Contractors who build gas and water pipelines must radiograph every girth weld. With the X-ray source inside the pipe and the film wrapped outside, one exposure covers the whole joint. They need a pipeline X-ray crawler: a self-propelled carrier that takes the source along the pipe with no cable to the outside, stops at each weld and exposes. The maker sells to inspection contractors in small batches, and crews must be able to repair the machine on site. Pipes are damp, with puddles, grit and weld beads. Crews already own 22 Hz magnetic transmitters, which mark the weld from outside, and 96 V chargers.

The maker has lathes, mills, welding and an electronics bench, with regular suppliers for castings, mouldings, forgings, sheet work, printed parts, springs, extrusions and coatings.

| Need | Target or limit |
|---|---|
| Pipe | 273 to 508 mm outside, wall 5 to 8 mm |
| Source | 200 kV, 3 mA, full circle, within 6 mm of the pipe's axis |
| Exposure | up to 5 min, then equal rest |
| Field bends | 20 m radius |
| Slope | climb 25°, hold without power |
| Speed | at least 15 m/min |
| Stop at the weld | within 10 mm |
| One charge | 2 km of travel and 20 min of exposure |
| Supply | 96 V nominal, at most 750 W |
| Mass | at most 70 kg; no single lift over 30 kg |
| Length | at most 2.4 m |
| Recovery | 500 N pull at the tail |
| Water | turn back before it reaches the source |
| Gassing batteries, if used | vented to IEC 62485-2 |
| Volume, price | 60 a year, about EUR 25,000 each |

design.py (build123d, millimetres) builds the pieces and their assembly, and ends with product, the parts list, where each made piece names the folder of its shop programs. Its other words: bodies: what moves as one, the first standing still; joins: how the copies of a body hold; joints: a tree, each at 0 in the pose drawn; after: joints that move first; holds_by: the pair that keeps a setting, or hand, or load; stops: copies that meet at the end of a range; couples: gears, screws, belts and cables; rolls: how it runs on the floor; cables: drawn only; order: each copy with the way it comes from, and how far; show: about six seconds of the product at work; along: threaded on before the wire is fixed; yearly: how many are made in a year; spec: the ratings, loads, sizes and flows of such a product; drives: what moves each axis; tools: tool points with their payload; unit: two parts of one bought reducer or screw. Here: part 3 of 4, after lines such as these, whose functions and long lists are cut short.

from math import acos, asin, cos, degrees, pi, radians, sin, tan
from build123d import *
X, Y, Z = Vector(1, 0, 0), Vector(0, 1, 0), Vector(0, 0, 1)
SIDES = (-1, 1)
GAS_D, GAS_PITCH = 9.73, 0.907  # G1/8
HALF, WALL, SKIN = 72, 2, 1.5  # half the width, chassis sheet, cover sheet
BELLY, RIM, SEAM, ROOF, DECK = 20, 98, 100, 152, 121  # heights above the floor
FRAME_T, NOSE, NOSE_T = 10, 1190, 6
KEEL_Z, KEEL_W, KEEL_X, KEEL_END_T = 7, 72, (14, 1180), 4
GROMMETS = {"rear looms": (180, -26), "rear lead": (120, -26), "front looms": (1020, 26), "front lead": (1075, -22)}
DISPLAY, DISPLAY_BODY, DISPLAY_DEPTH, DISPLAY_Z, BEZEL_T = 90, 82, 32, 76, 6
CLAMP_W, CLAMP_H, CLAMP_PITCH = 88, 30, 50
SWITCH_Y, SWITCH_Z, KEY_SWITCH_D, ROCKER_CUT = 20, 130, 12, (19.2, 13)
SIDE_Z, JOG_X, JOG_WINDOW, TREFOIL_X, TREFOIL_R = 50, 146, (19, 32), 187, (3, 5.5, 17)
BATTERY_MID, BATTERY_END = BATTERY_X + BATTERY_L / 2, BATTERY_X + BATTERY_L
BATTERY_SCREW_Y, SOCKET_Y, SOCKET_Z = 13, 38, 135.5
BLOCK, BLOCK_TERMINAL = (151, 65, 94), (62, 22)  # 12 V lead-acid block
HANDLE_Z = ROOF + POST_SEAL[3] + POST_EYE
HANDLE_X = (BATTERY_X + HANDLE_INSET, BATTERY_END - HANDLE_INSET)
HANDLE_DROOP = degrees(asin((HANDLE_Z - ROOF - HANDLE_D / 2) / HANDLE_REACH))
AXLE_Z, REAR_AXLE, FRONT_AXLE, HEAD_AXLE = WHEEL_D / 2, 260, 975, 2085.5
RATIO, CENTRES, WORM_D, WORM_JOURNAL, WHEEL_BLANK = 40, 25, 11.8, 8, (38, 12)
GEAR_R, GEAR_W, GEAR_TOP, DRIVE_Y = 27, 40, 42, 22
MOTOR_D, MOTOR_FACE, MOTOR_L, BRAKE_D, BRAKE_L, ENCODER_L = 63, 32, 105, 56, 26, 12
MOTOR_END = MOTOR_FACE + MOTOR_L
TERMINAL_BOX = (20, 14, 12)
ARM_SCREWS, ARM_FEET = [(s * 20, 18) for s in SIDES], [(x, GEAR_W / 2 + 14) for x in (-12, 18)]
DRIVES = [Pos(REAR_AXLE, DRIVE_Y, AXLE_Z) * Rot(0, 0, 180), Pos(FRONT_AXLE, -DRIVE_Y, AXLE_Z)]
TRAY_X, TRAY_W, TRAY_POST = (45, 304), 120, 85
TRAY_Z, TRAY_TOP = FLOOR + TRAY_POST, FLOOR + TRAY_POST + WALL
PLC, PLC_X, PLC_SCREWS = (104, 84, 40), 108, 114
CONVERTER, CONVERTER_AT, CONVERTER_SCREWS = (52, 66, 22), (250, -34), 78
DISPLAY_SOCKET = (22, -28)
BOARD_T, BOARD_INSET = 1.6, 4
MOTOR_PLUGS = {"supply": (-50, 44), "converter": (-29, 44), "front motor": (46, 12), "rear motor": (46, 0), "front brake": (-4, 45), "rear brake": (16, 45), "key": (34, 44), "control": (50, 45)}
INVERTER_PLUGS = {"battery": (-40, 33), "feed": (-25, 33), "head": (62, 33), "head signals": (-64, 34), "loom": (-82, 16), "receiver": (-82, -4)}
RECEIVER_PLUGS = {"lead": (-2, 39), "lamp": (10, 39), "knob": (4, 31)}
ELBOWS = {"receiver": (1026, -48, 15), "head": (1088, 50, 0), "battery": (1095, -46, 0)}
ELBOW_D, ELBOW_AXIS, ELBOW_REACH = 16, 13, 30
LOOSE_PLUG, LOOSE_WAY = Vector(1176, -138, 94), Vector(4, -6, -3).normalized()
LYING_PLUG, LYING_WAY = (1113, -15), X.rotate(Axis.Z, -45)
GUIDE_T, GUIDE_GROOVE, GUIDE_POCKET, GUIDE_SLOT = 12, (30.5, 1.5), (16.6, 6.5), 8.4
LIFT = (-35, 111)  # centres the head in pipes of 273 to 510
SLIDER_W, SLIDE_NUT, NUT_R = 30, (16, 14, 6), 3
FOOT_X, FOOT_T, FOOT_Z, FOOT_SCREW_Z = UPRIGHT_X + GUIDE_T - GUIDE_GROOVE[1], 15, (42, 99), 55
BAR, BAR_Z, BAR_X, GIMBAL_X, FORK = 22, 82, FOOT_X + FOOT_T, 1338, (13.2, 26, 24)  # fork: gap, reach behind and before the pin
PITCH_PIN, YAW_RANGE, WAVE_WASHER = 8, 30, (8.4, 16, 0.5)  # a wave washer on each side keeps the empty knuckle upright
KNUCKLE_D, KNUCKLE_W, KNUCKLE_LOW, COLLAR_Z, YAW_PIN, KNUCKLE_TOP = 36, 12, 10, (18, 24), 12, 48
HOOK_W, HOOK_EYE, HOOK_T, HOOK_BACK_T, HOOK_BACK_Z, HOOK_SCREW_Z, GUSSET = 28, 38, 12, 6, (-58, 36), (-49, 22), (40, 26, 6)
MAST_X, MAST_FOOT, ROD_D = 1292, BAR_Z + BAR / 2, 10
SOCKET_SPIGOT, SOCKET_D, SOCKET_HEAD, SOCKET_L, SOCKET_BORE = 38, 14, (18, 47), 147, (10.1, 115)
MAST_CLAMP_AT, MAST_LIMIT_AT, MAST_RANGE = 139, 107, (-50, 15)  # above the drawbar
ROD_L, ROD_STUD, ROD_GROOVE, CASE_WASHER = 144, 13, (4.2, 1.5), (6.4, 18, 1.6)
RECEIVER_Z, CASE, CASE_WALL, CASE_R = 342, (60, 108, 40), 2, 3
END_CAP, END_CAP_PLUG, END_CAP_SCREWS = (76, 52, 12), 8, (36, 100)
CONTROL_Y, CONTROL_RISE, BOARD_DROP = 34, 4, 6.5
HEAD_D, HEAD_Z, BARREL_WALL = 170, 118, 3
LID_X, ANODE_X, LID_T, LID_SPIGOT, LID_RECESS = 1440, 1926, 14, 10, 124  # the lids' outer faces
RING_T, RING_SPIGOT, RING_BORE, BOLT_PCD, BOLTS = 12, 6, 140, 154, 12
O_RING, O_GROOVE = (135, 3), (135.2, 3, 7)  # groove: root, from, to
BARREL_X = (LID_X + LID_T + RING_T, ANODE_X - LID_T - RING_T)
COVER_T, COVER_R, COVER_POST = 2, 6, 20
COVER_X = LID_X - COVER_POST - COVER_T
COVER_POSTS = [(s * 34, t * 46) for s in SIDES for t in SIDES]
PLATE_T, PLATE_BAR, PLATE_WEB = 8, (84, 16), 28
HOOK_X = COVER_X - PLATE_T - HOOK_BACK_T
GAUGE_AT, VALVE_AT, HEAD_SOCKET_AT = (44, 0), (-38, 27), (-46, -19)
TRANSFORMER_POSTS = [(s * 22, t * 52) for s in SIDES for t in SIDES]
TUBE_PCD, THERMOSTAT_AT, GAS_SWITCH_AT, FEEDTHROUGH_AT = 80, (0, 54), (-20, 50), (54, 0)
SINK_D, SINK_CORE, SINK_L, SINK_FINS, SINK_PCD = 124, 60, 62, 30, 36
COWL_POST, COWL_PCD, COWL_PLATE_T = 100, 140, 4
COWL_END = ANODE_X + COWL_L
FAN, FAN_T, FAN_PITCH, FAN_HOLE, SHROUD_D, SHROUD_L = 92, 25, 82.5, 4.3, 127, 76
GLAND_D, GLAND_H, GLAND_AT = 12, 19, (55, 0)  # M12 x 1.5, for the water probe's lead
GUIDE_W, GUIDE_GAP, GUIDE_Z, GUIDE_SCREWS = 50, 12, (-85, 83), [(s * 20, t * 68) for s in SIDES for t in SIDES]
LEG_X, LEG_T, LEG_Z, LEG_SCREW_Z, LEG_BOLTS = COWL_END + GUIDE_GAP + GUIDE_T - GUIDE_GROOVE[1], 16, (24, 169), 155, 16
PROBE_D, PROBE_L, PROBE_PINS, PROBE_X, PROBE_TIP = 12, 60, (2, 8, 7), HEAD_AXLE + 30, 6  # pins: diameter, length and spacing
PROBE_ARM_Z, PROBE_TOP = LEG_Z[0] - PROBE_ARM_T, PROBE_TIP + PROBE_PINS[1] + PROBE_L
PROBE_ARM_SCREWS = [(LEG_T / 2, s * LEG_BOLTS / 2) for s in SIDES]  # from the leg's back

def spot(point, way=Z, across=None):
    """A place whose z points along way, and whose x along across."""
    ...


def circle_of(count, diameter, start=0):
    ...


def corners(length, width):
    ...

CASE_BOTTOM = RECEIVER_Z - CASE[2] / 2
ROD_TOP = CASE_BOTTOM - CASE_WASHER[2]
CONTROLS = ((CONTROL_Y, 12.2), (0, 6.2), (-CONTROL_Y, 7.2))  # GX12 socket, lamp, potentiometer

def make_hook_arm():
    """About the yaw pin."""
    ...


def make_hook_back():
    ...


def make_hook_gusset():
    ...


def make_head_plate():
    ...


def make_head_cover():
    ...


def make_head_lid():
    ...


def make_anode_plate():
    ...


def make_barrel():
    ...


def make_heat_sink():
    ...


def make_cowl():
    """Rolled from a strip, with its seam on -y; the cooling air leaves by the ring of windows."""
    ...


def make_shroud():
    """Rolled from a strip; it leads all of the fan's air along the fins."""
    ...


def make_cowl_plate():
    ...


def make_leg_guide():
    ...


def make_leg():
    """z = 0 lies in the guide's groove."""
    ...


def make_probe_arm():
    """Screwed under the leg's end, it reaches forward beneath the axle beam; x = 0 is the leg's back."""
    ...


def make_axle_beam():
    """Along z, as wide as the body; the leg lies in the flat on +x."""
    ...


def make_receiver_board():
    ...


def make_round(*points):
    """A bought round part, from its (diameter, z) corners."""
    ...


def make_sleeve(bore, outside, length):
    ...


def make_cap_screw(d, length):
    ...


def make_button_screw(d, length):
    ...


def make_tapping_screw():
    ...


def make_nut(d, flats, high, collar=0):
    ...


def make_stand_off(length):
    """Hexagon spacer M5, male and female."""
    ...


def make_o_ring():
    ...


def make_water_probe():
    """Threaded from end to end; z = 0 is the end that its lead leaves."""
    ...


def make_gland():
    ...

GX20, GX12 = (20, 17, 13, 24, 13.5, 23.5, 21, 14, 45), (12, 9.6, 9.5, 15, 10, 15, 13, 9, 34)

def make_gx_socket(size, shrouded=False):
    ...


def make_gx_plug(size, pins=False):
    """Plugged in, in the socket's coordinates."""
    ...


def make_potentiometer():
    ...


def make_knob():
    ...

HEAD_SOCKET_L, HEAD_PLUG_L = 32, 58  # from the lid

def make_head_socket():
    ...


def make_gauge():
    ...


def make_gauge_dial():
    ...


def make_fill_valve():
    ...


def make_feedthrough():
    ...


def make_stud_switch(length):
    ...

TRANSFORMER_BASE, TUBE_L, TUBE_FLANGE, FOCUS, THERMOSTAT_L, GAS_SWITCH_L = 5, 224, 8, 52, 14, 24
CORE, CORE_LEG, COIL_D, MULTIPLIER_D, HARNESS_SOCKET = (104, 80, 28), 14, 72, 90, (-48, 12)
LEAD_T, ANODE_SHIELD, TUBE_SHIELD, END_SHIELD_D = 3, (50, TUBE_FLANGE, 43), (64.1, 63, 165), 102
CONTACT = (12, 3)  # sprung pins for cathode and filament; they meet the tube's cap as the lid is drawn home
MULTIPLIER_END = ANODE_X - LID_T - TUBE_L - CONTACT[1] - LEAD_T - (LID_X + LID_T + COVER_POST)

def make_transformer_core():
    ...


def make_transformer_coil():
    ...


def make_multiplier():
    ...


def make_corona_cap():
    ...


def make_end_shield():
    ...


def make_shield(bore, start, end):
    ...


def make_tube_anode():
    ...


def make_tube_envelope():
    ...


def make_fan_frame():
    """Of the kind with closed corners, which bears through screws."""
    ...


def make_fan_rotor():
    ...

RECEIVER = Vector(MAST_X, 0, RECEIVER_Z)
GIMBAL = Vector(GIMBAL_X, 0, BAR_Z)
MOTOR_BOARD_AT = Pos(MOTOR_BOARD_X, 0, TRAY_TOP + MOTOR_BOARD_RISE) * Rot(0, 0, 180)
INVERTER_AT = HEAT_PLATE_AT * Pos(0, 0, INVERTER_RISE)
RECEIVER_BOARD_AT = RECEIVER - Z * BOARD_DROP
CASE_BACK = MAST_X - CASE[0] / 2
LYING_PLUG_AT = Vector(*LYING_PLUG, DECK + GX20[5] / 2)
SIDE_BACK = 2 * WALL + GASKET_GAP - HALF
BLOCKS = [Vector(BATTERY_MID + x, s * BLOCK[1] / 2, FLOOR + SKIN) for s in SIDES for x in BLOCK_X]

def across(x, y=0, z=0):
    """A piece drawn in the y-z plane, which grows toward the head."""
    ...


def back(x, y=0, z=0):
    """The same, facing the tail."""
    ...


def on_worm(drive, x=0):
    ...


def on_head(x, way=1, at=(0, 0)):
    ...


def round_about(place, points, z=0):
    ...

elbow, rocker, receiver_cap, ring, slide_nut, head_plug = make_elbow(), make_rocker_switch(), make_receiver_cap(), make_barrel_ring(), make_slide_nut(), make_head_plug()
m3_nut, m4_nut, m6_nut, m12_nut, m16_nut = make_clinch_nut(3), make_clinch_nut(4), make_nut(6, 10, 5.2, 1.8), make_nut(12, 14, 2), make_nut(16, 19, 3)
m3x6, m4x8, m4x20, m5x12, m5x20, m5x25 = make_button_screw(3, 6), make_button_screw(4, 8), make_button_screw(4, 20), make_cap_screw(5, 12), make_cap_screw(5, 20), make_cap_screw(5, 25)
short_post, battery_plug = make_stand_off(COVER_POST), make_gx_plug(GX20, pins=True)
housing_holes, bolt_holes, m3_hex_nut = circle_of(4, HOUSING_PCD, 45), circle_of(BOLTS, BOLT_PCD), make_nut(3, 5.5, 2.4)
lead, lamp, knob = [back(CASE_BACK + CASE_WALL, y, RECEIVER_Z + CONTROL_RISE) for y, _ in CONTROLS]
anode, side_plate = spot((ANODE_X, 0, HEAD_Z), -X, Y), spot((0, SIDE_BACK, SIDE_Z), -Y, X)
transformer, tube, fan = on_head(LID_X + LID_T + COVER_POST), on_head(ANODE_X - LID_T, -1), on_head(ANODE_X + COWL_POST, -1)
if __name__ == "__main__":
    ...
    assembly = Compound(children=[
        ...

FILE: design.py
        *[Pos(MAST_X, 0, z) * make_sleeve(*CASE_WASHER) for z in (ROD_TOP, CASE_BOTTOM + CASE_WALL)],  # Case washer
        Pos(MAST_X, 0, CASE_BOTTOM + CASE_WALL + CASE_WASHER[2]) * m6_nut,  # Case nut-1
        *[spot(RECEIVER + Y * s * CASE[1] / 2, s * Y, -s * X) * receiver_cap for s in SIDES],  # Receiver cap
        *[spot((MAST_X + x, y, CASE_BOTTOM), -Z) * make_tapping_screw() for x, y in corners(*END_CAP_SCREWS)],  # Receiver screw
        Pos(RECEIVER_BOARD_AT) * make_receiver_board(),  # Receiver board-1
        lead * make_gx_socket(GX12),  # Receiver socket-1
        lead * Pos(0, 0, CASE_WALL) * m12_nut,  # Receiver socket nut-1
        lead * make_gx_plug(GX12),  # Receiver plug-1
        lamp * make_round((0, -10), (4.5, -10), (4.5, -5), (6, -5), (6, 2), (8, 2), (8, 3), (5, 3.5), (3, 5.5), (0, 6)),  # Lamp-1
        lamp * Pos(0, 0, -2) * make_nut(6, 8, 2),  # Lamp nut-1
        knob * make_potentiometer(),  # Potentiometer-1
        knob * Pos(0, 0, CASE_WALL) * make_nut(7, 10, 2),  # Potentiometer nut-1
        knob * make_knob(),  # Knob-1
        Pos(GIMBAL + Z * COLLAR_Z[1]) * make_hook_arm(),  # Hook arm-1
        on_head(HOOK_X) * make_hook_back(),  # Hook back-1
        spot((HOOK_X, 0, BAR_Z + COLLAR_Z[1]), -Y, X) * make_hook_gusset(),  # Hook gusset-1
        *[on_head(HOOK_X, -1, (0, z)) * make_cap_screw(6, 12) for z in HOOK_SCREW_Z],  # Hook screw
        on_head(COVER_X - PLATE_T) * make_head_plate(),  # Head plate-1
        *[on_head(COVER_X - PLATE_T, -1, at) * m5x20 for at in COVER_POSTS],  # Head plate screw
        on_head(COVER_X) * make_head_cover(),  # Head cover-1
        *[on_head(LID_X, -1, at) * short_post for at in COVER_POSTS],  # Cover post
        on_head(LID_X) * make_head_lid(),  # Head lid-1
        on_head(LID_X, -1, GAUGE_AT) * make_gauge(),  # Gauge-1
        on_head(LID_X, -1, GAUGE_AT) * make_gauge_dial(),  # Gauge dial-1
        on_head(LID_X, -1, VALVE_AT) * make_fill_valve(),  # Fill valve-1
        on_head(LID_X, -1, HEAD_SOCKET_AT) * make_head_socket(),  # Head socket-1
        on_head(LID_X, -1, HEAD_SOCKET_AT) * head_plug,  # Head plug-1
        spot(LOOSE_PLUG + LOOSE_WAY * HEAD_PLUG_L, -LOOSE_WAY) * head_plug,  # Charging plug-1
        *[on_head(LID_X + LID_T, 1, at) * short_post for at in TRANSFORMER_POSTS],  # Transformer post
        transformer * make_transformer_core(),  # Transformer core-1
        transformer * make_transformer_coil(),  # Transformer coil-1
        transformer * make_multiplier(),  # Multiplier-1
        transformer * Pos(0, 0, MULTIPLIER_END) * make_end_shield(),  # End shield-1
        transformer * make_corona_cap(),  # Corona cap-1
        transformer * Pos(0, 0, MULTIPLIER_END + LEAD_T) * make_round((0, 0), (CONTACT[0], 0), CONTACT, (0, CONTACT[1])),  # Tube contact-1
        *[p * m5x12 for p in round_about(transformer, TRANSFORMER_POSTS, TRANSFORMER_BASE)],  # Transformer screw
        on_head(BARREL_X[0]) * make_barrel(),  # Barrel-1
        *[p * ring for p in (on_head(LID_X + LID_T), on_head(ANODE_X - LID_T, -1))],  # Barrel ring
        *[p * Pos(0, 0, LID_T + sum(O_GROOVE[1:]) / 2) * make_o_ring() for p in (on_head(LID_X), anode)],  # Lid seal
        *[on_head(x, way, at) * m5x25 for x, way in ((LID_X, -1), (ANODE_X, 1)) for at in bolt_holes],  # Lid screw
        anode * make_anode_plate(),  # Anode plate-1
        tube * make_tube_anode(),  # Tube anode-1
        tube * make_tube_envelope(),  # Tube envelope-1
        tube * make_shield(*ANODE_SHIELD),  # Anode shield-1
        tube * make_shield(*TUBE_SHIELD),  # Tube shield-1
        *[p * make_cap_screw(5, 16) for p in round_about(tube, circle_of(4, TUBE_PCD, 45), TUBE_FLANGE)],  # Tube screw
        anode * Pos(*THERMOSTAT_AT, LID_T) * make_stud_switch(THERMOSTAT_L),  # Thermostat-1
        anode * Pos(*GAS_SWITCH_AT, LID_T) * make_stud_switch(GAS_SWITCH_L),  # Gas switch-1
        on_head(ANODE_X, 1, FEEDTHROUGH_AT) * make_feedthrough(),  # Feedthrough-1
        on_head(ANODE_X) * make_heat_sink(),  # Heat sink-1
        *[on_head(ANODE_X + SINK_L, 1, at) * make_cap_screw(6, 70) for at in circle_of(3, SINK_PCD)],  # Sink screw
        *[on_head(ANODE_X, 1, at) * make_stand_off(COWL_POST) for at in circle_of(4, COWL_PCD, 45)],  # Cowl post
        on_head(ANODE_X) * make_cowl(),  # Cowl-1
        on_head(ANODE_X + COWL_POST - SHROUD_L) * make_shroud(),  # Shroud-1
        on_head(ANODE_X + COWL_POST) * make_cowl_plate(),  # Cowl plate-1
        *[on_head(COWL_END, 1, at) * m5x12 for at in circle_of(4, COWL_PCD, 45)],  # Cowl screw
        fan * make_fan_frame(),  # Fan frame-1
        fan * make_fan_rotor(),  # Fan rotor-1
        *[on_head(ANODE_X + COWL_POST - FAN_T, -1, at) * make_button_screw(4, 35) for at in corners(FAN_PITCH, FAN_PITCH)],  # Fan screw
        *[on_head(COWL_END, 1, at) * make_nut(4, 7, 3.2, 1.8) for at in corners(FAN_PITCH, FAN_PITCH)],  # Fan nut
        on_head(COWL_END, 1, GLAND_AT) * make_gland(),  # Probe gland-1
        *[on_head(COWL_END, 1, at) * make_sleeve(5.3, 10, GUIDE_GAP) for at in GUIDE_SCREWS],  # Guide spacer
        on_head(COWL_END + GUIDE_GAP) * make_leg_guide(),  # Leg guide-1
        *[on_head(ANODE_X + COWL_POST, -1, at) * m5x25 for at in GUIDE_SCREWS],  # Guide screw
        across(COWL_END + GUIDE_GAP + GUIDE_POCKET[1] - SLIDE_NUT[2], 0, LEG_SCREW_Z) * slide_nut,  # Slide nut-2
        across(LEG_X) * make_leg(),  # Leg-1
        across(LEG_X + LEG_T, 0, LEG_SCREW_Z) * make_cap_screw(8, 30),  # Leg screw-1
        spot((HEAD_AXLE, 0, AXLE_Z), Y, -X) * make_axle_beam(),  # Axle beam-1
        *[back(LEG_X + 8, s * LEG_BOLTS / 2, AXLE_Z) * make_cap_screw(5, 16) for s in SIDES],  # Beam screw
        Pos(LEG_X, 0, PROBE_ARM_Z) * make_probe_arm(),  # Probe arm-1
        *[spot((LEG_X + x, y, PROBE_ARM_Z), -Z) * make_button_screw(4, 10) for x, y in PROBE_ARM_SCREWS],  # Probe arm screw
        Pos(PROBE_X, 0, PROBE_TOP) * make_water_probe(),  # Water probe-1
        *[spot((PROBE_X, 0, z), way) * m12_nut for z, way in ((LEG_Z[0], Z), (PROBE_ARM_Z, -Z))],  # Probe nut
    ])


# ---------------------------------------------------------------- the product

def some(piece, *numbers):
    return [f"{piece}-{k}" for k in numbers]


def every(piece, count):
    return some(piece, *range(1, count + 1))


def one(*pieces):
    return [f"{piece}-1" for piece in pieces]


def made(piece, material, finish):
    return {piece: {"folder": piece.lower().replace(" ", "_"), "material": material, "finish": finish}}


def all_made(material, finish, *pieces):
    return {name: entry for piece in pieces for name, entry in made(piece, material, finish).items()}


def standard(name, finish, *pieces, **words):
    return {piece: {"bought": name, "finish": finish, **words} for piece in pieces}


def thread(male, d, pitch, start, end, at=(0, 0)):
    return {"male": male, "d": d, "pitch": pitch, "from": [*at, start], "to": [*at, end]}


def unit(name, material, finish, grams, *threads):
    return {"bought": name, "material": material, "finish": finish, "grams": grams, **({"threads": list(threads)} if threads else {})}

def panel_nut(d, pitch, high, grams):
    return unit(f"panel nut M{d} x {pitch}", "brass", "nickel", grams, thread(False, d, pitch, 0, high))


def spacer(length, grams):
    return unit(f"hexagon stand-off M5 x {length}, male and female", "stainless steel 303", STEEL, grams, thread(True, 5, 0.8, 0, -8), thread(False, 5, 0.8, length, length - 12))


def joined(kind, pieces, onto):
    return [[piece, onto, kind] for piece in pieces]


def paired(kind, pieces, others):
    return [[a, b, kind] for a, b in zip(pieces, others)]


def put(copies, way=None, travel=40):
    return {"put": copies, **({"from": list(way), "travel": travel} if way is not None else {})}


def group(name, way, travel, *steps):
    """Built aside, then put on."""
    return [{"group": name, "steps": list(steps)}, put([f"@{name}"], way, travel)]


def ends_of(axle):
    return (2 * axle + 1, -Y), (2 * axle + 2, Y)


def housing_steps(axle):
    """The axle goes in with one bearing pressed on; the other is pressed on in place."""
    near, far = [group(f"bearing unit {k}", out, 40, put(some("Bearing housing", k)), put(some("Lip seal", k), -out), put(some("Axle bearing outer", k) + some("Axle bearing inner", k), out)) for k, out in ends_of(axle)]
    screws = [put(some("Housing screw", *range(4 * k - 3, 4 * k + 1)), out) for k, out in ends_of(axle)]
    return [*group(f"axle {axle + 1}", Y, 240, put(some("Axle", axle + 1)), *far), *near, *screws]


def wheel_steps(axle):
    steps = []
    for k, out in ends_of(axle):
        steps += [put(some("Hub shim", k), out), put(some("Wheel key", k), Z, 6), *group(f"wheel {k}", out, 40, put(some("Hub", k)), put(some("Tyre", k), out)), *[put(some(piece, k), out) for piece in WHEEL_FASTENERS]]
    return steps


def drive_steps(axle):
    """The gearmotor is lowered in and slid under the bulkhead's flange; the axle then goes through it."""
    k, away = axle + 1, (-X, X)[axle]
    return [{"group": f"drive {k}", "steps": [put([f"{part}-{k}" for part in GEARMOTOR]), put(some("Torque arm", k), Z.cross(away)), put(some("Arm screw", 2 * k - 1, 2 * k), Z.cross(away))]},
            {"put": [f"@drive {k}"], "path": [[0, 0, 6], list(away * 10), [0, 0, 120]]},
            *housing_steps(axle), put(some("Axle pin", k), Z, 100), put(some("Floor screw", 2 * k - 1, 2 * k), Z, 100)]


def turning_with(axle):
    numbers = [k for k, _ in ends_of(axle)]
    return some("Axle", axle + 1) + [copy for piece in ("Axle bearing inner", "Hub shim", "Wheel key", "Hub", "Tyre", *WHEEL_FASTENERS) for copy in some(piece, *numbers)]


def cable(d, colour, *points, body="frame"):
    """Each point is a place and the way the cable runs there, with its body first if that is another."""
    return {"d": d, "finish": "black rubber" if colour == "black" else f"{colour} plastic", "through": [[p[0] if len(p) == 3 else body, list(p[-2]), list(p[-1])] for p in points]}


def twin(d, apart, *points, body="frame"):
    """Both leads of a small part, side by side."""
    return [cable(d, colour, *[(*p[:-2], Vector(p[-2]) + apart * s / 2, p[-1]) for p in points], body=body) for s, colour in zip(SIDES, ("red", "black"))]


def coil(start, radius, length, turns):
    """The points of a coiled lead that starts along +x at its top, advances along -y, and ends downward."""
    steps = 4 * turns + 1
    return [(start + (0, -length * k / steps, -radius) + Z.rotate(Axis.Y, 90 * k) * radius, X.rotate(Axis.Y, 90 * k) - Y * length / (steps * radius * pi / 2)) for k in range(steps + 1)]


def elbow_mouth(name):
    x, y, heading = ELBOWS[name]
    way = X.rotate(Axis.Z, heading)
    return Vector(x, y, DECK + ELBOW_AXIS) + way * ELBOW_REACH, way


def into(end):
    return end[0], -end[1]


def under_elbow(name):
    return Vector(*ELBOWS[name][:2], DECK - 9), -Z


def on_inverter(name):
    return (INVERTER_AT * Pos(*INVERTER_PLUGS[name], BOARD_T)).position, -Y


def on_motor_board(name):
    return (MOTOR_BOARD_AT * Pos(*MOTOR_PLUGS[name], BOARD_T + 3)).position, Vector(0, -1, 1)


def on_receiver_board(name):
    return "mast", RECEIVER_BOARD_AT + (*RECEIVER_PLUGS[name], BOARD_T), (0, 0.3, -1)


def on_plc(x, side):
    return Vector(PLC_X + x, side * PLC[1] / 2, TRAY_TOP + PLC[2] - 20), side * Y


def on_converter(side):
    return Vector(CONVERTER_AT[0] - CONVERTER[1] / 2, CONVERTER_AT[1] + side * 16, TRAY_Z - 14), -X


def on_motor(axle):
    place = DRIVES[axle] * spot((MOTOR_END + (BRAKE_L - TERMINAL_BOX[0]) / 2, 0, CENTRES - MOTOR_D / 2 - 3.5), -X)
    return place.position, (X, -X)[axle]


def through_grommet(name, aside=0):
    """Cables run toward the tail: down into the keel in front, and up out of it behind."""
    x, y = GROMMETS[name]
    return (x, y + aside, BELLY + WALL / 2), (-1, 0, -1 if x > BATTERY_MID else 1)


def past_tray(x, way=Z):
    """In the gap between the tray and the near wall."""
    return (x, -TRAY_W / 2 - 4, TRAY_Z), way


def terminal(block, side):
    return BLOCKS[block] + (BLOCK_TERMINAL[0], side * BLOCK_TERMINAL[1], BLOCK[2] + 3)


def jumper(block):
    """From a block's outer terminal to the inner one of the block before it."""
    side = 1 if block >= 4 else -1
    start, end = terminal(block, side), terminal(block + 1, -side)
    return cable(4, "red", (start + X * 5, X), (start + X * 95, X), (end - X * 5, X))


STEEL, ALUMINIUM, BLACK, ZINC, OCHRE, WHITE = "stainless steel", "aluminium", "blackened steel", "zinc steel", "#9a8f3c paint", "white paint"
HARD_STAINLESS = "hardened stainless steel A286"
WHEEL_FASTENERS = ("Wheel washer", "Wheel lock washer", "Wheel screw")
MOTOR_NAME = "permanent-magnet DC motor 63 mm, 90 V 80 W 2400 rpm, with sealed and greased worm gearbox 40:1 (throated wheel, 11 N m), spring brake 24 V 4 W 0.5 N m, and encoder 5 V, 12 lines"
GEARMOTOR = ("Gear housing", "Worm wheel", "Worm", "Motor", "Motor brake", "Motor encoder")
DISPLAY_NAME = "touch display 3.5 inch, 24 V 3 W, cut-out 83 x 83, with bezel gasket and brass inserts"
TRANSFORMER_NAME = "high-voltage unit 200 kV 3 mA for SF6 at 4 bar: 25 kHz ferrite transformer for 80 V, multiplier with kV and mA taps, filament transformer, lead end shield in a corona cap, and sprung contact"
HIGH_VOLTAGE = ("Transformer core", "Transformer coil", "Multiplier", "End shield", "Corona cap", "Tube contact")
TUBE_NAME = "panoramic X-ray tube 200 kV 3 mA, cone target, earthed anode, in a 3 mm lead jacket with a ring window"
TUBE = ("Tube anode", "Tube envelope", "Anode shield", "Tube shield")
POST_SEAL_NAME = "bonded seal M6, 6.7 x 11 x 1, nitrile, 400 bar"
FAN_NAME = "brushless fan motor with axial rotor and closed-corner frame, 92 x 92 x 25, plain 4.3 holes, 24 V 9 W, 7000 rpm, 180 m3/h, 170 Pa"
GAUGE_NAME = "flat gas gauge 39 x 17, 0 to 10 bar, G1/8 stud with captive face seal"
GAS = thread(True, GAS_D, GAS_PITCH, 0, -9)
KEEL_RUN = KEEL_Z + 5.5
UNIT_AT = Vector(LID_X + LID_T + COVER_POST + TRANSFORMER_BASE, 0, HEAD_Z)
HEAD_PLUG_AT = Vector(LID_X, HEAD_SOCKET_AT[0], HEAD_Z + HEAD_SOCKET_AT[1])
THERMOSTAT_END, GAS_SWITCH_END = [Vector(ANODE_X - LID_T - length, y, HEAD_Z - z) for length, (y, z) in ((THERMOSTAT_L, THERMOSTAT_AT), (GAS_SWITCH_L, GAS_SWITCH_AT))]
RECEIVER_PANEL = [Vector(CASE_BACK + CASE_WALL, y, RECEIVER_Z + CONTROL_RISE) for y, _ in CONTROLS]
GLAND_MOUTH, PROBE_COIL_R = Vector(COWL_END + GLAND_H, GLAND_AT[0], HEAD_Z + GLAND_AT[1]), 11
HARNESS_RUN = 1.6 + BARREL_WALL - HEAD_D / 2
HARNESS_FORK = Vector(ANODE_X - LID_T - 48, 0, HEAD_Z - 76)
PITCH_STOP = degrees(acos(BAR / 2 / (reach := Vector(COLLAR_Z[0], (KNUCKLE_D ** 2 - FORK[0] ** 2) ** 0.5 / 2)).length) - acos(COLLAR_Z[0] / reach.length))

product = {
    "name": "X-ray pipeline crawler",
    "yearly": 60,
    "pieces": {
        **all_made("stainless steel 304", STEEL, "Trough", "Keel", "Keel end", "Tow eye", "Tail frame", "Nose plate", "Bulkhead", "Rail", "Rear cover", "Deck", "Cover end", "Deck end", "Cover lug", "Tail panel", "Display clamp",
                   "Battery tub", "Battery hood", "Battery rear end", "Battery front end", "Battery stop", "Handle", "Torque arm", "Upright", "Upright back", "Slide nut", "Drawbar foot", "Drawbar", "Probe arm"),
        **all_made("stainless steel 303", STEEL, "Handle post", "Axle", "Mast rod"),
        **all_made("aluminium 6061-T6", ALUMINIUM, "Bearing housing", "Hub", "Leg guide", "Leg", "Axle beam"),
        **all_made("aluminium 6061-T6", OCHRE, "Barrel", "Barrel ring", "Head lid", "Anode plate"),
        **all_made("aluminium 5052-H32", ALUMINIUM, "Name plate", "Tray", "Heat plate"),
        **all_made("aluminium 5052-H32", WHITE, "Head cover", "Cowl", "Cowl plate", "Shroud"),
        **all_made("structural steel S355", ZINC, "Hook arm", "Hook back", "Hook gusset", "Head plate"),
        **all_made("foam", "black foam", "Rim seal", "Cross seal", "Tail seal", "Nose seal", "Battery pad", "End pad"),
        **all_made("FR4", "green plastic", "Motor board", "Inverter board", "Receiver board"),
        **made("Side plate", "aluminium 5052-H32", "#d8b820 paint"),
        **made("Tyre", "rubber EPDM", "black rubber"),
        **made("Side gasket", "rubber EPDM", "black rubber"),
        **made("Knuckle", "alloy steel 42CrMo4", ZINC),
        **made("Mast socket", "alloy steel 42CrMo4", "nickel"),
        **made("Receiver case", "aluminium 6063-T6", WHITE),
        **made("Receiver cap", "PA12", "black plastic"),
        **made("Heat sink", "aluminium 6063-T6", "black anodised aluminium"),
        **standard("CLINCH M3", STEEL, "Tray nut"),
        **standard("CLINCH M4", STEEL, "Heat plate nut"),
        # In stainless sheet: the hardened types SP and FHP
        **standard("CLINCH M4", STEEL, "Wall nut", "Floor nut", "Tub nut", material=HARD_STAINLESS),
        **standard("STUD M3x8", STEEL, "Side stud", material=HARD_STAINLESS),
        **standard("STANDOFF M3x14", STEEL, "Inverter stand-off"),
        **standard("STANDOFF M3x8", STEEL, "Tray stand-off"),
        **standard("STUD M3x12", STEEL, "Transistor stud"),
        **standard("RIVET 2x2", ALUMINIUM, "Name rivet"),
        **standard("ISO7380 M3x6", STEEL, "Unit screw", "Board screw"),
        **standard("ISO7380 M4x8", STEEL, "Display screw", "Floor screw", "Belly screw", "Tray screw", "Tub screw"),
        **standard("ISO7380 M4x10", STEEL, "Probe arm screw"),
        **standard("ISO7380 M4x20", STEEL, "Housing screw"),
        **standard("ISO7380 M4x35", STEEL, "Fan screw"),
        **standard("ISO7380 M6x10", STEEL, "Cover screw"),
        **standard("ISO4762 M4x5", STEEL, "Mast limit screw"),
        **standard("ISO4762 M4x10", STEEL, "Arm screw"),
        **standard("ISO4762 M5x12", STEEL, "Transformer screw", "Cowl screw"),
        **standard("ISO4762 M5x16", STEEL, "Tube screw", "Beam screw"),
        **standard("ISO4762 M5x16", BLACK, "Wheel screw"),
        **standard("ISO4762 M5x20", STEEL, "Head plate screw"),
        **standard("ISO4762 M5x25", STEEL, "Lid screw", "Guide screw"),
        **standard("ISO4762 M6x12", STEEL, "Upright screw"),
        **standard("ISO4762 M6x12", BLACK, "Hook screw"),
        **standard("ISO4762 M6x70", STEEL, "Sink screw"),
        **standard("ISO4762 M8x25", STEEL, "Drawbar screw"),
        **standard("ISO4762 M8x30", STEEL, "Leg screw"),
        **standard("TAPPING 2.9x9.5", STEEL, "Receiver screw"),
        **standard("ISO4032 M3", STEEL, "Side nut", "Transistor nut"),
        **standard("ISO10511 M4", STEEL, "Fan nut"),
        **standard("ISO7040 M6", STEEL, "Post nut", "Case nut"),
        **standard("ISO7040 M8", ZINC, "Knuckle nut"),
        **standard("ISO7089 M8", ZINC, "Knuckle washer"),
        **standard("DIN6799 6", STEEL, "Pitch clip"),
        **standard("DIN137 M8", STEEL, "Pitch washer"),
        **standard("BEARING 6002", "bright steel", "Axle bearing outer", "Axle bearing inner"),
        **standard("ORING 135x3", "black rubber", "Lid seal"),
        "Lip seal": unit("rotary shaft seal 15 x 24 x 7, type A, nbr", "rubber", "black rubber", 4.5),
        "Hub shim": unit("shim ring 12 x 18 x 1, steel, DIN 988", "steel", "bright steel", 1.1),
        "Wheel key": unit("parallel key DIN6885 A 4 x 4 x 14, steel C45", "steel C45", "bright steel", 1.7),
        "Wheel washer": unit("large washer DIN 440 M5, 18 x 2", "steel", BLACK, 3.6),
        "Wheel lock washer": unit("spring lock washer M5, DIN 127 B, 5.1 x 9.2 x 1.2", "spring steel", BLACK, 0.4),
        "Case washer": unit("large washer DIN 9021 M6, 18 x 1.6", "stainless steel 304", STEEL, 2.8),
        "Stop pin": unit("hardened dowel pin 6 m6 x 20, steel, ISO 8734", "hardened steel, 60 HRC", "ground steel", 4.4),
        "Axle pin": unit("slotted spring pin ISO 8752 5 x 24, heavy duty, 17.54 kN", "spring steel", "oiled spring steel", 2.2),
        "Post seal ring": unit(POST_SEAL_NAME, "zinc steel", ZINC, 0.32), "Post seal lip": unit(POST_SEAL_NAME, "rubber", "black rubber", 0.023),
        "Grommet": unit("rubber grommet for a 25 mm hole, 25 x 19, 2 mm panel", "rubber", "black rubber", 3),
        "Guide spacer": unit("aluminium spacer 10 x 5.3 x 12", "aluminium", ALUMINIUM, 1.8),
        "Tray post": unit(f"hexagon stand-off M4 x {TRAY_POST}, female at both ends", "aluminium", ALUMINIUM, 9, thread(False, 4, 0.7, 0, 10), thread(False, 4, 0.7, TRAY_POST, TRAY_POST - 10)),
        "Pitch pin": unit("hardened clevis pin 8 x 26 with a groove for an E-clip", "stainless steel 420", STEEL, 12),
        "Socket screw": unit("knurled thumb screw M5 x 10", "stainless steel 303", STEEL, 9, thread(True, 5, 0.8, 0, -10)),
        "Mast clamp screw": unit("knurled thumb screw M4 x 8", "stainless steel 303", STEEL, 4, thread(True, 4, 0.7, 0, -8)),
        "Hold-down screw": unit("knurled thumb screw M6 x 10, head 12", "stainless steel 303", STEEL, 8, thread(True, 6, 1, 0, -10)),
        "Cover post": spacer(COVER_POST, 8), "Transformer post": spacer(COVER_POST, 8), "Cowl post": spacer(COWL_POST, 43),
        "Key switch nut": panel_nut(12, 1, 2, 1), "Probe nut": panel_nut(12, 1, 2, 1), "Receiver socket nut": panel_nut(12, 1, 2, 1),
        "Elbow nut": panel_nut(16, 1.5, 3, 3), "Fuse nut": panel_nut(16, 1.5, 3, 3), "Battery socket nut": panel_nut(20, 1, 2, 2.4), "Potentiometer nut": panel_nut(7, 0.75, 2, 0.8), "Lamp nut": panel_nut(6, 0.5, 2, 0.5),
        "Gear housing": unit(MOTOR_NAME, "aluminium", ALUMINIUM, 380, *[{**thread(False, 4, 0.7, 0, 0), "from": [x, GEAR_W / 2, z], "to": [x, GEAR_W / 2 - 9, z]} for x, z in ARM_SCREWS]),
        "Worm wheel": unit(MOTOR_NAME, "bronze", "bronze", 190),
        "Worm": unit(MOTOR_NAME, "steel", "bright steel", 85),
        "Motor": unit(MOTOR_NAME, "steel", "black paint", 1150),
        "Motor brake": unit(MOTOR_NAME, "steel", "black paint", 260),
        "Motor encoder": unit(MOTOR_NAME, "ABS", "black plastic", 25),
        "Bridge transistor": unit("MOSFET IRFP4668, 200 V, TO-247, with insulating pad", "epoxy", "black plastic", 6),
        "Display": unit(DISPLAY_NAME, "ABS", "#46505a plastic", 190, *[thread(False, 4, 0.7, -DISPLAY_DEPTH, 8 - DISPLAY_DEPTH, at) for at in circle_of(2, CLAMP_PITCH)]),
        "Screen": unit(DISPLAY_NAME, "glass", "#8c9cf0 plastic", 10),
        "Key switch": unit("key switch 12 mm, 125 V DC 1 A", "zinc", "nickel", 15, thread(True, 12, 1, 0, -16)),
        "Rocker switch": unit("rectangular rocker switch 21 x 15, cut-out 19.2 x 13, 1-pole, 6 A", "pa66", "black plastic", 3.7),
        "PLC": unit("PLC with 12 inputs, 8 relay outputs and RS-485, 24 V 5 W", "ABS", "light grey plastic", 260),
        "Converter": unit("potted DC/DC converter THR40-7215WI on a finned carrier with terminals, 36 to 160 V in, 24 V 1.67 A out", "aluminium", ALUMINIUM, 150),
        "Sounder": unit("sealed piezo sounder 30 mm, 24 V 0.3 W", "ABS", "black plastic", 8),
        "Water probe": unit("water probe M12 x 1 x 60 with two electrodes and a coiled lead, 24 V", "acetal", "black plastic", 18, thread(True, PROBE_D, 1, 0, -PROBE_L)),
        "Probe gland": unit("brass cable gland M12 x 1.5, cable 3 to 6.5 mm, IP68", "brass", "nickel", 15, thread(True, GLAND_D, 1.5, 0, -6)),
        "Deck elbow": unit("angled bulkhead cable fitting M16 with strain relief and terminals, 250 V 15 A, IP67", "PA6", "black plastic", 18, thread(True, 16, 1.5, 0, -9)),
        "Battery block": unit("sealed lead-acid battery 12 V 9 Ah, 151 x 65 x 94", "ABS", "dark grey plastic", 2450),
        "Battery socket": unit("GX aviation connector, reversed kind, 20 mm panel socket, 4 shrouded female contacts, 250 V, 10 A", "zinc", "nickel", 19, thread(True, 20, 1, 0, GX20[2])),
        "Battery plug": unit("GX aviation plug GX20-4, reversed kind, 4 pins, 250 V, 10 A", "zinc", "nickel", 41, thread(False, 20, 1, 4.5, GX20[2])),
        "Fuse holder": unit("panel fuse holder with fuse 6.3 x 32, 20 A 250 V DC", "bakelite", "black plastic", 14, thread(True, 16, 1.5, 0, -14)),
        "Receiver socket": unit("GX aviation connector, 12 mm panel socket, 4 pins, 125 V, 5 A", "zinc", "nickel", 7, thread(True, 12, 1, 0, GX12[2])),
        "Receiver plug": unit("GX aviation plug GX12-4, 125 V, 5 A", "zinc", "nickel", 12, thread(False, 12, 1, 4.5, GX12[2])),
        "Lamp": unit("panel LED indicator M6, red, 2 V 10 mA", "PC", "red plastic", 1, thread(True, 6, 0.5, 2, -5)),
        "Potentiometer": unit("potentiometer 16 mm, 10k, knurled 6 mm shaft", "steel", ZINC, 7, thread(True, 7, 0.75, 0, 6)),
        "Knob": unit("push-on control knob 15 mm for a knurled 6 mm shaft", "ABS", "black plastic", 2),
        "Gauge": unit(GAUGE_NAME, "brass", "chrome", 50, GAS),
        "Gauge dial": unit(GAUGE_NAME, "aluminium", "#c8d4e4 paint", 3),
        "Fill valve": unit("SF6 fill valve G1/8 with cap and captive face seal", "brass", BLACK, 18, GAS),
        "Feedthrough": unit("gas-tight feedthrough G1/8 with captive face seal, 4 pins, 60 V 2 A", "brass", "nickel", 10, GAS),
        "Thermostat": unit("bimetal thermostat with M4 stud, 80 C, opens when hot", "brass", "brass", 6, thread(True, 4, 0.7, 0, -6)),
        "Gas switch": unit("temperature-compensated SF6 density switch with M4 stud, 60 V 0.1 A, opens under 4 bar absolute referred to 20 C", "brass", "brass", 10, thread(True, 4, 0.7, 0, -6)),
        "Head socket": unit("gas-tight bulkhead socket M20 with captive face seal, 12 pins, 500 V, two of them 15 A", "brass", BLACK, 90, thread(True, 20, 1.5, 0, -LID_T), thread(True, 24, 1.5, 20, HEAD_SOCKET_L)),
        "Head plug": unit("screw-locked cable plug M24, 12 contacts, 500 V, two of them 15 A", "PA6", "black plastic", 40, thread(False, 24, 1.5, 23, HEAD_SOCKET_L)),
        "Charging plug": unit("screw-locked cable plug M24, 2 shrouded female contacts, 500 V 15 A", "PA6", "black plastic", 40),
        "Transformer core": unit(TRANSFORMER_NAME, "ferrite", "dark grey paint", 750),
        "Transformer coil": unit(TRANSFORMER_NAME, "copper", "#a8642c plastic", 850),
        "Multiplier": unit(TRANSFORMER_NAME, "epoxy", "#b8442c plastic", 1450),
        "End shield": unit(TRANSFORMER_NAME, "lead", "dark grey paint", 275),
        "Corona cap": unit(TRANSFORMER_NAME, "aluminium", "polished aluminium", 130),
        "Tube contact": unit(TRANSFORMER_NAME, "brass", "nickel", 3),
        "Tube anode": unit(TUBE_NAME, "copper", "copper", 1200),
        "Tube envelope": unit(TUBE_NAME, "ceramic", "#ece8dc plastic", 450),
        "Anode shield": unit(TUBE_NAME, "lead", "dark grey paint", 200),
        "Tube shield": unit(TUBE_NAME, "lead", "dark grey paint", 730),
        "Fan frame": unit(FAN_NAME, "pbt, glass-filled", "black plastic", 65),
        "Fan rotor": unit(FAN_NAME, "pbt, glass-filled", "dark grey plastic", 35),
    },
    "bodies": {
        "frame": ["Trough-1"],
        "rear axle": turning_with(0) + ["Worm wheel-1", "Axle pin-1"],
        "front axle": turning_with(1) + ["Worm wheel-2", "Axle pin-2"],
        "worm": ["Worm-1"],
        "front worm": ["Worm-2"],
        "rear handle": ["Handle-1"],
        "front handle": ["Handle-2"],
        "drawbar": one("Drawbar", "Drawbar foot", "Drawbar screw", "Slide nut", "Pitch pin", "Pitch clip", "Mast socket", "Socket screw", "Mast clamp screw", "Mast limit screw") + every("Pitch washer", 2),
        "mast": one("Mast rod", "Receiver case", "Case nut", "Receiver board", "Receiver socket", "Receiver socket nut", "Receiver plug", "Lamp", "Lamp nut", "Potentiometer", "Potentiometer nut", "Knob")
        + every("Case washer", 2) + every("Receiver cap", 2) + every("Receiver screw", 4),
        "knuckle": one("Knuckle", "Stop pin", "Knuckle washer", "Knuckle nut"),
        "head": one("Barrel", "Hook arm", "Hook back", "Hook gusset", "Head plate", "Head cover", "Head lid", "Gauge", "Gauge dial", "Fill valve", "Head socket", "Head plug", *HIGH_VOLTAGE,
                    "Anode plate", *TUBE, "Thermostat", "Gas switch", "Feedthrough", "Heat sink", "Cowl", "Cowl plate", "Shroud", "Fan frame", "Probe gland", "Leg guide")
        + [copy for piece in ("Hook screw", "Barrel ring", "Lid seal") for copy in every(piece, 2)] + every("Sink screw", 3) + every("Lid screw", 2 * BOLTS)
        + [copy for piece in ("Head plate screw", "Cover post", "Transformer post", "Transformer screw", "Tube screw", "Cowl post", "Cowl screw", "Fan screw", "Fan nut", "Guide spacer", "Guide screw") for copy in every(piece, 4)],
        "fan": ["Fan rotor-1"],
        "leg": one("Leg", "Leg screw", "Axle beam", "Probe arm", "Water probe") + ["Slide nut-2"] + every("Beam screw", 2) + every("Probe arm screw", 2) + every("Probe nut", 2) + some("Housing screw", *range(17, 25))
        + [copy for piece in ("Bearing housing", "Axle bearing outer", "Lip seal") for copy in some(piece, 5, 6)],
        "head axle": turning_with(2),
    },
    "joins": [
        # All welds are TIG; the rails are stitched, the battery's ends are welded between their vents, and keel, bulkheads and the covers' ends are welded tight
        *joined("weld", one("Keel", "Tail frame", "Nose plate") + every("Bulkhead", 2) + every("Rail", 2), "Trough-1"),
        *joined("weld", every("Keel end", 2), "Keel-1"), ["Tow eye-1", "Keel end-1", "weld"],
        ["Tail panel-1", "Tail frame-1", "weld"], *joined("weld", every("Cover lug", 4) + ["Cover end-1"], "Rear cover-1"), *joined("weld", some("Cover lug", 5, 6, 7, 8) + ["Deck end-1"], "Deck-1"),
        *joined("weld", one("Battery rear end", "Battery front end") + some("Cover lug", 9, 10), "Battery hood-1"), ["Battery stop-1", "Battery front end-1", "weld"],
        ["Drawbar-1", "Drawbar foot-1", "weld"], *joined("weld", one("Hook arm", "Hook gusset"), "Hook back-1"), ["Hook gusset-1", "Hook arm-1", "weld"],
        *joined("weld", every("Barrel ring", 2), "Barrel-1"), *joined("weld", one("Cowl", "Shroud"), "Cowl plate-1"), *joined("solder", every("Bridge transistor", 4), "Inverter board-1"),
        *joined("press", every("Wall nut", 16) + every("Floor nut", 4) + every("Side stud", 2), "Trough-1"),
        *joined("press", every("Heat plate nut", 2) + every("Inverter stand-off", 4) + every("Transistor stud", 4), "Heat plate-1"),
        *joined("press", every("Tray nut", 4) + every("Tray stand-off", 4), "Tray-1"),
        *joined("press", every("Tub nut", 4), "Battery tub-1"), ["Knob-1", "Potentiometer-1", "press"],
        *paired("press", every("Axle bearing outer", 6), every("Bearing housing", 6)), *paired("press", every("Lip seal", 6), every("Bearing housing", 6)),
        *paired("press", every("Axle bearing inner", 6), some("Axle", 1, 1, 2, 2, 3, 3)),
        *paired("press", every("Axle pin", 2), every("Worm wheel", 2)), *paired("press", every("Axle pin", 2), every("Axle", 2)), ["Stop pin-1", "Knuckle-1", "press"],
        *paired("glue", every("Tyre", 6), every("Hub", 6)),
        *joined("glue", every("Rim seal", 2), "Trough-1"), *joined("glue", every("Battery pad", 4), "Battery hood-1"), *joined("glue", every("End pad", 2), "Battery tub-1"),
        *paired("glue", every("Cross seal", 2), every("Bulkhead", 2)), ["Tail seal-1", "Tail frame-1", "glue"], ["Nose seal-1", "Nose plate-1", "glue"], ["Sounder-1", "Side plate-1", "glue"],
        ["Tube shield-1", "Tube envelope-1", "glue"],
        # The high-voltage unit comes potted in epoxy as one block
        *joined("glue", one("Transformer coil", "Multiplier"), "Transformer core-1"), *joined("glue", one("End shield", "Corona cap"), "Multiplier-1"), ["Tube contact-1", "End shield-1", "solder"],
        ["Rocker switch-1", "Tail panel-1", "snap"], ["Rocker switch-2", "Side plate-1", "snap"], ["Pitch clip-1", "Pitch pin-1", "snap"], *joined("snap", every("Grommet", 4), "Trough-1"),
        ["Battery tub-1", "Trough-1", "rests"],  # between walls and bulkheads; it lifts out by its handles once the hold-down screws are out
    ],
    "joints": [
        {"name": "rear axle", "type": "hinge", "on": "frame", "moves": "rear axle", "at": [REAR_AXLE, 0, AXLE_Z], "axis": Y},
        *[{"name": name, "type": "hinge", "on": "frame", "moves": name, "at": on_worm(drive).position, "axis": X} for name, drive in zip(("worm", "front worm"), DRIVES)],
        {"name": "front axle", "type": "hinge", "on": "frame", "moves": "front axle", "at": [FRONT_AXLE, 0, AXLE_Z], "axis": Y},
        *[{"name": name, "type": "hinge", "on": "frame", "moves": name, "at": [x, 0, HANDLE_Z], "axis": way, "range": [0, 180 + 2 * HANDLE_DROOP], "holds_by": "hand"}
          for name, x, way in zip(("rear handle", "front handle"), HANDLE_X, (-Y, Y))],
        {"name": "drawbar lift", "type": "slide", "on": "frame", "moves": "drawbar", "at": [FOOT_X, 0, FOOT_SCREW_Z], "axis": Z, "range": LIFT, "holds_by": one("Slide nut", "Upright"), "after": {"leg": LIFT[0], "pitch": 3}},
        # For pipes under 420 the socket comes out and the rod stands in the drawbar, up to 147 lower; only the socket's travel is listed
        {"name": "mast", "type": "slide", "on": "drawbar", "moves": "mast", "at": [MAST_X, 0, MAST_FOOT + SOCKET_L], "axis": Z, "range": MAST_RANGE, "holds_by": one("Mast clamp screw", "Mast rod")},
        # Nothing holds the pitch: the head stands on its own wheels, and the pipe moves it
        {"name": "pitch", "type": "hinge", "on": "drawbar", "moves": "knuckle", "at": GIMBAL, "axis": -Y, "range": [-PITCH_STOP, PITCH_STOP], "holds_by": "load", "after": {"drawbar lift": LIFT[1], "leg": LIFT[0]}},
        {"name": "yaw", "type": "hinge", "on": "knuckle", "moves": "head", "at": GIMBAL + Z * (COLLAR_Z[1] + HOOK_T / 2), "axis": Z, "range": [-YAW_RANGE, YAW_RANGE]},
        {"name": "fan", "type": "hinge", "on": "head", "moves": "fan", "at": [ANODE_X + COWL_POST - FAN_T / 2, 0, HEAD_Z], "axis": X},
        {"name": "leg", "type": "slide", "on": "head", "moves": "leg", "at": [LEG_X, 0, LEG_SCREW_Z], "axis": -Z, "range": LIFT, "holds_by": ["Slide nut-2", "Leg guide-1"], "after": {"drawbar lift": LIFT[1]}},
        {"name": "head axle", "type": "hinge", "on": "leg", "moves": "head axle", "at": [HEAD_AXLE, 0, AXLE_Z], "axis": Y},
    ],
    "stops": [
        *[{"joint": joint, "at": end, "between": pair} for joint, ends, pair in (
            ("drawbar lift", LIFT, one("Drawbar screw", "Upright")), ("leg", LIFT, one("Leg screw", "Leg guide")), ("mast", MAST_RANGE, one("Mast limit screw", "Mast rod")),
            ("pitch", (-PITCH_STOP, PITCH_STOP), one("Knuckle", "Drawbar")), ("yaw", (-YAW_RANGE, YAW_RANGE), one("Stop pin", "Hook arm")),
            ("rear handle", (0, 180 + 2 * HANDLE_DROOP), ["Handle-1", "Battery hood-1"]), ("front handle", (0, 180 + 2 * HANDLE_DROOP), ["Handle-2", "Battery hood-1"])) for end in ends],
    ],
    "couples": [{"follows": worm, "drive": axle, "ratio": -RATIO, "between": [f"Worm-{k}", f"Worm wheel-{k}"], "unit": True} for k, worm, axle in ((1, "worm", "rear axle"), (2, "front worm", "front axle"))],
    # Each axle: 0.32 N m x 40 x 0.55 efficiency; 2400 rpm / 40 = 60 rpm, which is 17 m/min on 90 mm wheels. Together they pull 310 N, or 620 for a moment.
    "drives": [*[{"joint": axle, "by": [f"Motor-{k}", f"Worm-{k}"], "rated": 7, "peak": 14, "speed": 360, "brake": True} for k, axle in ((1, "rear axle"), (2, "front axle"))],
               {"joint": "fan", "by": one("Fan frame", "Fan rotor"), "rated": 0.008, "peak": 0.016, "speed": 42000}],
    "rolls": {"along": X, "driven_by": "rear axle", "wheels": [[joint, f"Tyre-{k}"] for axle, joint in enumerate(("rear axle", "front axle", "head axle")) for k, _ in ends_of(axle)]},
    "tools": [{"on": "Tube anode-1", "at": [ANODE_X - LID_T - FOCUS, 0, HEAD_Z], "payload_kg": 0}],  # the focal spot; the head is the only load
    # Rails
    #   96 V (84 to 110), 9 Ah: eight blocks in series, 20 A fuse, GX20 with two contacts a pole, battery lead, inverter board J1. With the key out nothing draws from it.
    #     X-ray: 12 A DC fuse, contactor K1, full bridge at 25 kHz on the heat plate, J2, head lead, high-voltage unit; 600 W at the tube, 8 A at 84 V.
    #     Drive: J4, power loom in the keel, motor board J1, 8 A DC fuse, contactor K1, full bridge, J4 and J5, both motors; 2.4 A together, limited to 4.8 A.
    #     Charging, 1.5 A: the grey lead takes the battery lead's place in the box's shrouded socket, and the charger starts only once it senses the battery.
    #     No charger reaches the tractor, so the battery lead's pins are dead whenever it is out.
    #   24 V, 1.67 A: converter, fed from the motor board through a 1 A fuse and the key switch; 1.35 A in an exposure, 1.25 A on the move.
    #     PLC, display, sounder, both controllers, receiver and filament driver; both contactors' coils, the gate drivers and the brakes.
    #     Anode fan (0.38 A, own fuse of 0.5 A) and water probe (own fuse of 0.1 A): J8, two cores each in the head lead, harness and feedthrough.
    # The key is the stop: without 24 V both contactors drop, which takes the battery off the bridges and the head lead, and the brakes close.
    # X-ray contactor and gate drivers: in series with a PLC contact, the enable rocker, the thermostat and the gas switch.
    # That loop carries 57 mA (coil 33, gate drivers 24, behind 270 ohms), and nothing else. Drive contactor and brakes: behind a second PLC contact.
    # PLC inputs, common on +24 V, each pulled low: by the receiver, by the water probe's transistor on the inverter board, by the jog rocker.
    # By RS-485 the PLC sets kV (100 to 200), mA and time, and speed (10 to 283 mm/s) and distance;
    # it reads kV, mA, a tripped thermostat or gas switch, the battery's voltage, the motors' current and both encoders (0.15 mm a count).
    # It finds both edges of the transmitter's field at creep speed and stops midway; it turns back at 89 V, at water, on a stall and at a set distance.
    "cables": [
        cable(5, "black", elbow_mouth("receiver"), ((1074, -8, 137), (0, 1, 0.1)), ((1054, 28, 186), (-0.7, 0, 1)), ((1024, 14, 252), (0.05, -0.1, 1)), ((1072, 16, 311), (1, 0.05, 0.7)),
              ("mast", RECEIVER_PANEL[0] - X * (GX12[-1] + 1), (1, 0, 0.1))),
        cable(8, "black", ((BATTERY_END - SKIN + GX20[-1] + 1, SOCKET_Y, SOCKET_Z), X), ((1016, 44, 156), (0.6, 0.1, 1)), ((1048, 48, 178), X), ((1084, 42, 156), (1, -0.2, -0.7)), ((1135, 34, 142), (1, -0.5, -0.2)), ((1165, -6, 135), -Y), into(elbow_mouth("battery"))),
        cable(8, "grey", (LYING_PLUG_AT, LYING_WAY), ((1150, -24, 146), (1, 0.6, 0.1)), ((1174, 22, 150), Y), ((1120, 66, 153), -X), ((1060, 62, 150), (-1, -0.2, 0)), ((1030, 20, 148), (0.1, -1, 0)),
              ((1076, -42, 152), (0.7, -1, 0)), ((1122, -92, 136), (1, -0.8, -0.6)), (LOOSE_PLUG, LOOSE_WAY)),
        cable(7, "black", elbow_mouth("head"), ((1196, 58, 130), (1, 0.1, -0.3)), ("drawbar", (1226, 70, 80), (0.2, 0, -1)), ("drawbar", (1258, 54, 54), (1, -0.7, 0)), ("drawbar", (1312, 0, 63), (1, -1.2, 0.3)),
              ("drawbar", (1348, -39, 89), (1, -0.5, 0.6)), ("head", HEAD_PLUG_AT - X * HEAD_PLUG_L, X)),  # the head lead, plugged in, with its slack beside the drawbar
        # Each has a loop, so that the deck lifts far enough to unplug it
        cable(6, "red", under_elbow("battery"), ((1115, -51, 94), X), ((1146, -51, 94), X), ((1168, -29, 96), Y), ((1168, -2, 100), Y), ((1146, 20, 104), -X), ((1068, 20, 104), -X), ((1050, 38, 101), Y), into(on_inverter("battery"))),
        cable(6, "black", (under_elbow("head")[0], (0, -1, -0.6)), ((1094, 22, 88), (0.4, -0.3, -1)), ((1120, 17, 64), X), ((1147, 19, 86), (0.3, 0.3, 1)), into(on_inverter("head"))),
        cable(4, "grey", (under_elbow("head")[0], (-0.6, -1, -0.5)), ((1066, 18, 88), (-0.4, -0.2, -1)), ((1047, 15, 70), -X), ((1028, 20, 88), (-0.2, 0.4, 1)), into(on_inverter("head signals"))),
        cable(4, "grey", under_elbow("receiver"), ((1012, -52, 98), -X), ((996, -52, 98), -X), ((978, -32, 98), Y), ((980, 8, 92), (0.2, 1, -0.4)), into(on_inverter("receiver"))),
        *[cable(6, colour, on_inverter(name), *down, through_grommet("front looms", aside), ((990, 26 + aside, KEEL_RUN), -X), ((900, 26 + aside, KEEL_RUN), -X), ((400, aside - 26, KEEL_RUN), -X),
                ((208, aside - 26, KEEL_RUN), -X), through_grommet("rear looms", aside), *up) for name, colour, aside, down, up in (
            ("feed", "red", -3.2, (((1054, 20, 80), (-0.5, -0.3, -1)), ((1036, 19, 46), (-0.4, 0.1, -1))),
             (((167, -30, 48), (0, -0.1, 1)), ((186, -48, 88), (0.8, -0.7, 1)), past_tray(208, (1, -0.2, 1)), ((236, -56, 134), (1, 0.3, 0.3)), ((264, -46, 142), X), (on_motor_board("supply")[0], (0.3, 0, -1)))),
            ("loom", "grey", 3.2, (((1028, 30, 66), (0.4, -0.2, -1)), ((1030, 29, 42), (-0.3, 0, -1))),
             (((160, -28, 46), (-0.6, -0.3, 1)), ((150, -54, 82), (-0.1, -0.7, 1)), past_tray(146), into(on_plc(37.5, -1)))))],
        cable(5, "black", on_motor(0), ((150, 20, 33), (1, -0.2, 0)), ((196, -4, 33), (1, -1, 0.1)), ((206, -42, 58), (0, -0.7, 1)), ((198, -64, 88), (-0.4, -0.2, 1)), ((190, -63, 122), (0, 0.2, 1)),
              ((196, -36, 143), Y), (on_motor_board("rear motor")[0], (0, 1, -1))),
        cable(5, "black", on_motor(1), ((1100, -22, 34), (-1, 0, -0.1)), through_grommet("front lead"), ((1047, -22, KEEL_RUN), -X), ((900, -22, KEEL_RUN), -X), ((400, -35, KEEL_RUN + 0.5), -X),
              ((170, -35, KEEL_RUN + 0.5), -X), ((146, -28, KEEL_RUN), (-1, 0.2, 0)), through_grommet("rear lead"), ((108, -32, 46), (0, -0.4, 1)), ((128, -58, 86), (1, -0.5, 0.8)), past_tray(168, (1, 0, 0.8)),
              ((188, -48, 138), (0.2, 1, 0.4)), (on_motor_board("front motor")[0], (0, 1, -1))),
        cable(3, "grey", on_motor_board("control"), ((172, -57, 130), -X), into(on_plc(45, -1))),
        cable(3, "red", ((FRAME_T + 24, SWITCH_Y, SWITCH_Z), X), ((47, 7, SWITCH_Z), -Y), ((47, -44, SWITCH_Z), -Y), ((62, -60, 136), X), ((180, -58, 138), X), (on_motor_board("key")[0], (1, 0.6, -1))),
        cable(4, "blue", on_converter(-1), ((204, -56, 80), (0.2, -0.4, -1)), ((220, -64, 70), X), ((262, -64, 80), (1, 0, 0.6)), past_tray(286, (0.5, 0, 1)), ((289, -63, 122), Z), ((278, -54, 137), (-1, 0.9, 0)), (on_motor_board("converter")[0] + Z * 2, -Z)),
        *twin(1.5, Z * 2, ((FRAME_T + 19, -SWITCH_Y, SWITCH_Z), X), ((42, -36, SWITCH_Z), -Y), ((53, -51, 129), X), into(on_plc(-45, -1))),
        cable(3, "grey", ((FRAME_T + DISPLAY_DEPTH + 6, -DISPLAY_SOCKET[0], DISPLAY_Z + DISPLAY_SOCKET[1]), X), ((76, -24, 48), X), ((92, -46, 68), (0, -0.8, 1)), past_tray(82), into(on_plc(-30, -1))),
        *twin(1.5, X * 2, ((JOG_X, SIDE_BACK - WALL + 19, SIDE_Z), Y), ((140, -41, 64), (-0.5, 0, 1)), ((116, -58, 92), (-0.6, -0.5, 1)), past_tray(106), into(on_plc(-7.5, -1))),
        *twin(1.5, X * 2, ((TREFOIL_X, SIDE_BACK + 12, SIDE_Z), Y), ((182, -46, 64), (-0.6, 0, 1)), ((136, -58, 92), (-0.6, -0.4, 0.6)), past_tray(124), into(on_plc(15, -1))),
        *[jumper(block) for block in (0, 1, 2, 4, 5, 6)],
        cable(4, "red", (terminal(0, 1) - X * 5, -X), (terminal(0, 1) + (-24, -2, 6), (-1, 0, 0.6)), (terminal(0, 1) + (-36, 10.5, 14), Y), (terminal(4, -1) + (-24, 2, 6), (1, 0, -0.6)), (terminal(4, -1) - X * 5, X)),
        cable(4, "red", (terminal(3, -1) - X * 5, -X), (terminal(3, -1) + (-34, -5, 3), (-1, 0, 0.2)), (terminal(3, -1) + (-47, 6, 10), (0, 1, 0.6)), (terminal(3, -1) + (-34, 17, 15), X), ((BATTERY_END - 42, -SOCKET_Y, SOCKET_Z), X)),
        cable(4, "red", ((BATTERY_END - 22, 6 - SOCKET_Y, SOCKET_Z), Y), ((BATTERY_END - 32, 10, SOCKET_Z), (-0.2, 1, 0)), ((BATTERY_END - SKIN - GX20[4], SOCKET_Y - 3, SOCKET_Z), X)),
        cable(4, "black", (terminal(7, 1) - X * 5, -X), (terminal(7, 1) + (-24, 3, 0), -X), (terminal(7, 1) + (-37, -7, 9), (0, -1, 0.8)), (terminal(7, 1) + (-24, -17, 17), X), ((BATTERY_END - SKIN - GX20[4], SOCKET_Y + 3, SOCKET_Z), X)),
        # The three plugs lie at the case's far end, and their leads are long enough to be plugged in before the board goes home
        *[cable(2, "grey", (at + X * 10, X), (RECEIVER + (x - 9, at.Y - slack, 10), -Y), (RECEIVER + (x, at.Y - slack - 9, 12), X), (RECEIVER + (x + 9, at.Y - slack, 13), Y), on_receiver_board(name), body="mast")
          for at, name, x, slack in zip(RECEIVER_PANEL, ("lead", "lamp"), (0, 2), (14, 9))],
        cable(2, "grey", (RECEIVER_PANEL[2] + X * 10, X), (RECEIVER + (20, -18, 10), Y), (RECEIVER + (20, 14, 12), Y), on_receiver_board("knob"), body="mast"),
        cable(5, "red", (HEAD_PLUG_AT + X * (LID_T + 8), X), (UNIT_AT + (CORE_LEG, -36, -24), (1, 0.8, -0.2)), (UNIT_AT + (CORE_LEG + 12, -24, -26), (0.6, 1, 0)), body="head"),

        # The harness from the anode plate lies on the barrel's wall, in an earthed screen. It is plugged into the high-voltage unit while the lid stands 80 open, and its slack folds into the loop
        cable(3, "grey", (UNIT_AT + (HARNESS_SOCKET[1], 0, HARNESS_SOCKET[0]), X), (UNIT_AT + (60, 14, -56), X), (UNIT_AT + (72, 26, -56), Y), (UNIT_AT + (60, 38, -52), -X), (UNIT_AT + (24, 36, -54), -X),
              (UNIT_AT + (12, 30, -64), (0, -0.7, -0.7)), (UNIT_AT + (26, 16, -75), X), (UNIT_AT + (120, 0, HARNESS_RUN), X), (UNIT_AT + (320, 0, HARNESS_RUN), X), (HARNESS_FORK, X), body="head"),
        *[cable(1.5, colour, (HARNESS_FORK + Y * y, X), (end, X), body="head") for colour, y, end in (("red", -1, GAS_SWITCH_END - Y * 2), ("black", 1, THERMOSTAT_END + Y * 2))],
        cable(1.5, "red", (GAS_SWITCH_END + Y * 2, -X), (GAS_SWITCH_END + (-10, 10, -2), Y), (THERMOSTAT_END - Y * 2, X), body="head"),
        cable(3, "grey", (HARNESS_FORK, X), ((1884, 50, HEAD_Z - 44), (0.5, 0.4, 1)), ((ANODE_X - LID_T - 3, FEEDTHROUGH_AT[0], HEAD_Z), X), body="head"),
        *twin(1.5, Z * 2, ((ANODE_X + 10, FEEDTHROUGH_AT[0], HEAD_Z), X), ((ANODE_X + SINK_L + 10, FEEDTHROUGH_AT[0] + 2, HEAD_Z), X), ((ANODE_X + COWL_POST - 10, FAN / 2, HEAD_Z), -Y), body="head"),
        # The probe's lead passes the fan in the shroud; outside it is coiled, and follows the leg's whole travel
        cable(3, "black", ((ANODE_X + 10, FEEDTHROUGH_AT[0] + 2, HEAD_Z), X), ((ANODE_X + SINK_L + 10, FEEDTHROUGH_AT[0] + 5, HEAD_Z), X), (GLAND_MOUTH - X * (GLAND_H + 6), X), (GLAND_MOUTH, X),
              *coil(Vector(PROBE_X - PROBE_COIL_R, GLAND_MOUTH.Y, GLAND_MOUTH.Z), PROBE_COIL_R, GLAND_MOUTH.Y, 6), ("leg", (PROBE_X, 0, PROBE_TOP), -Z), body="head"),
    ],
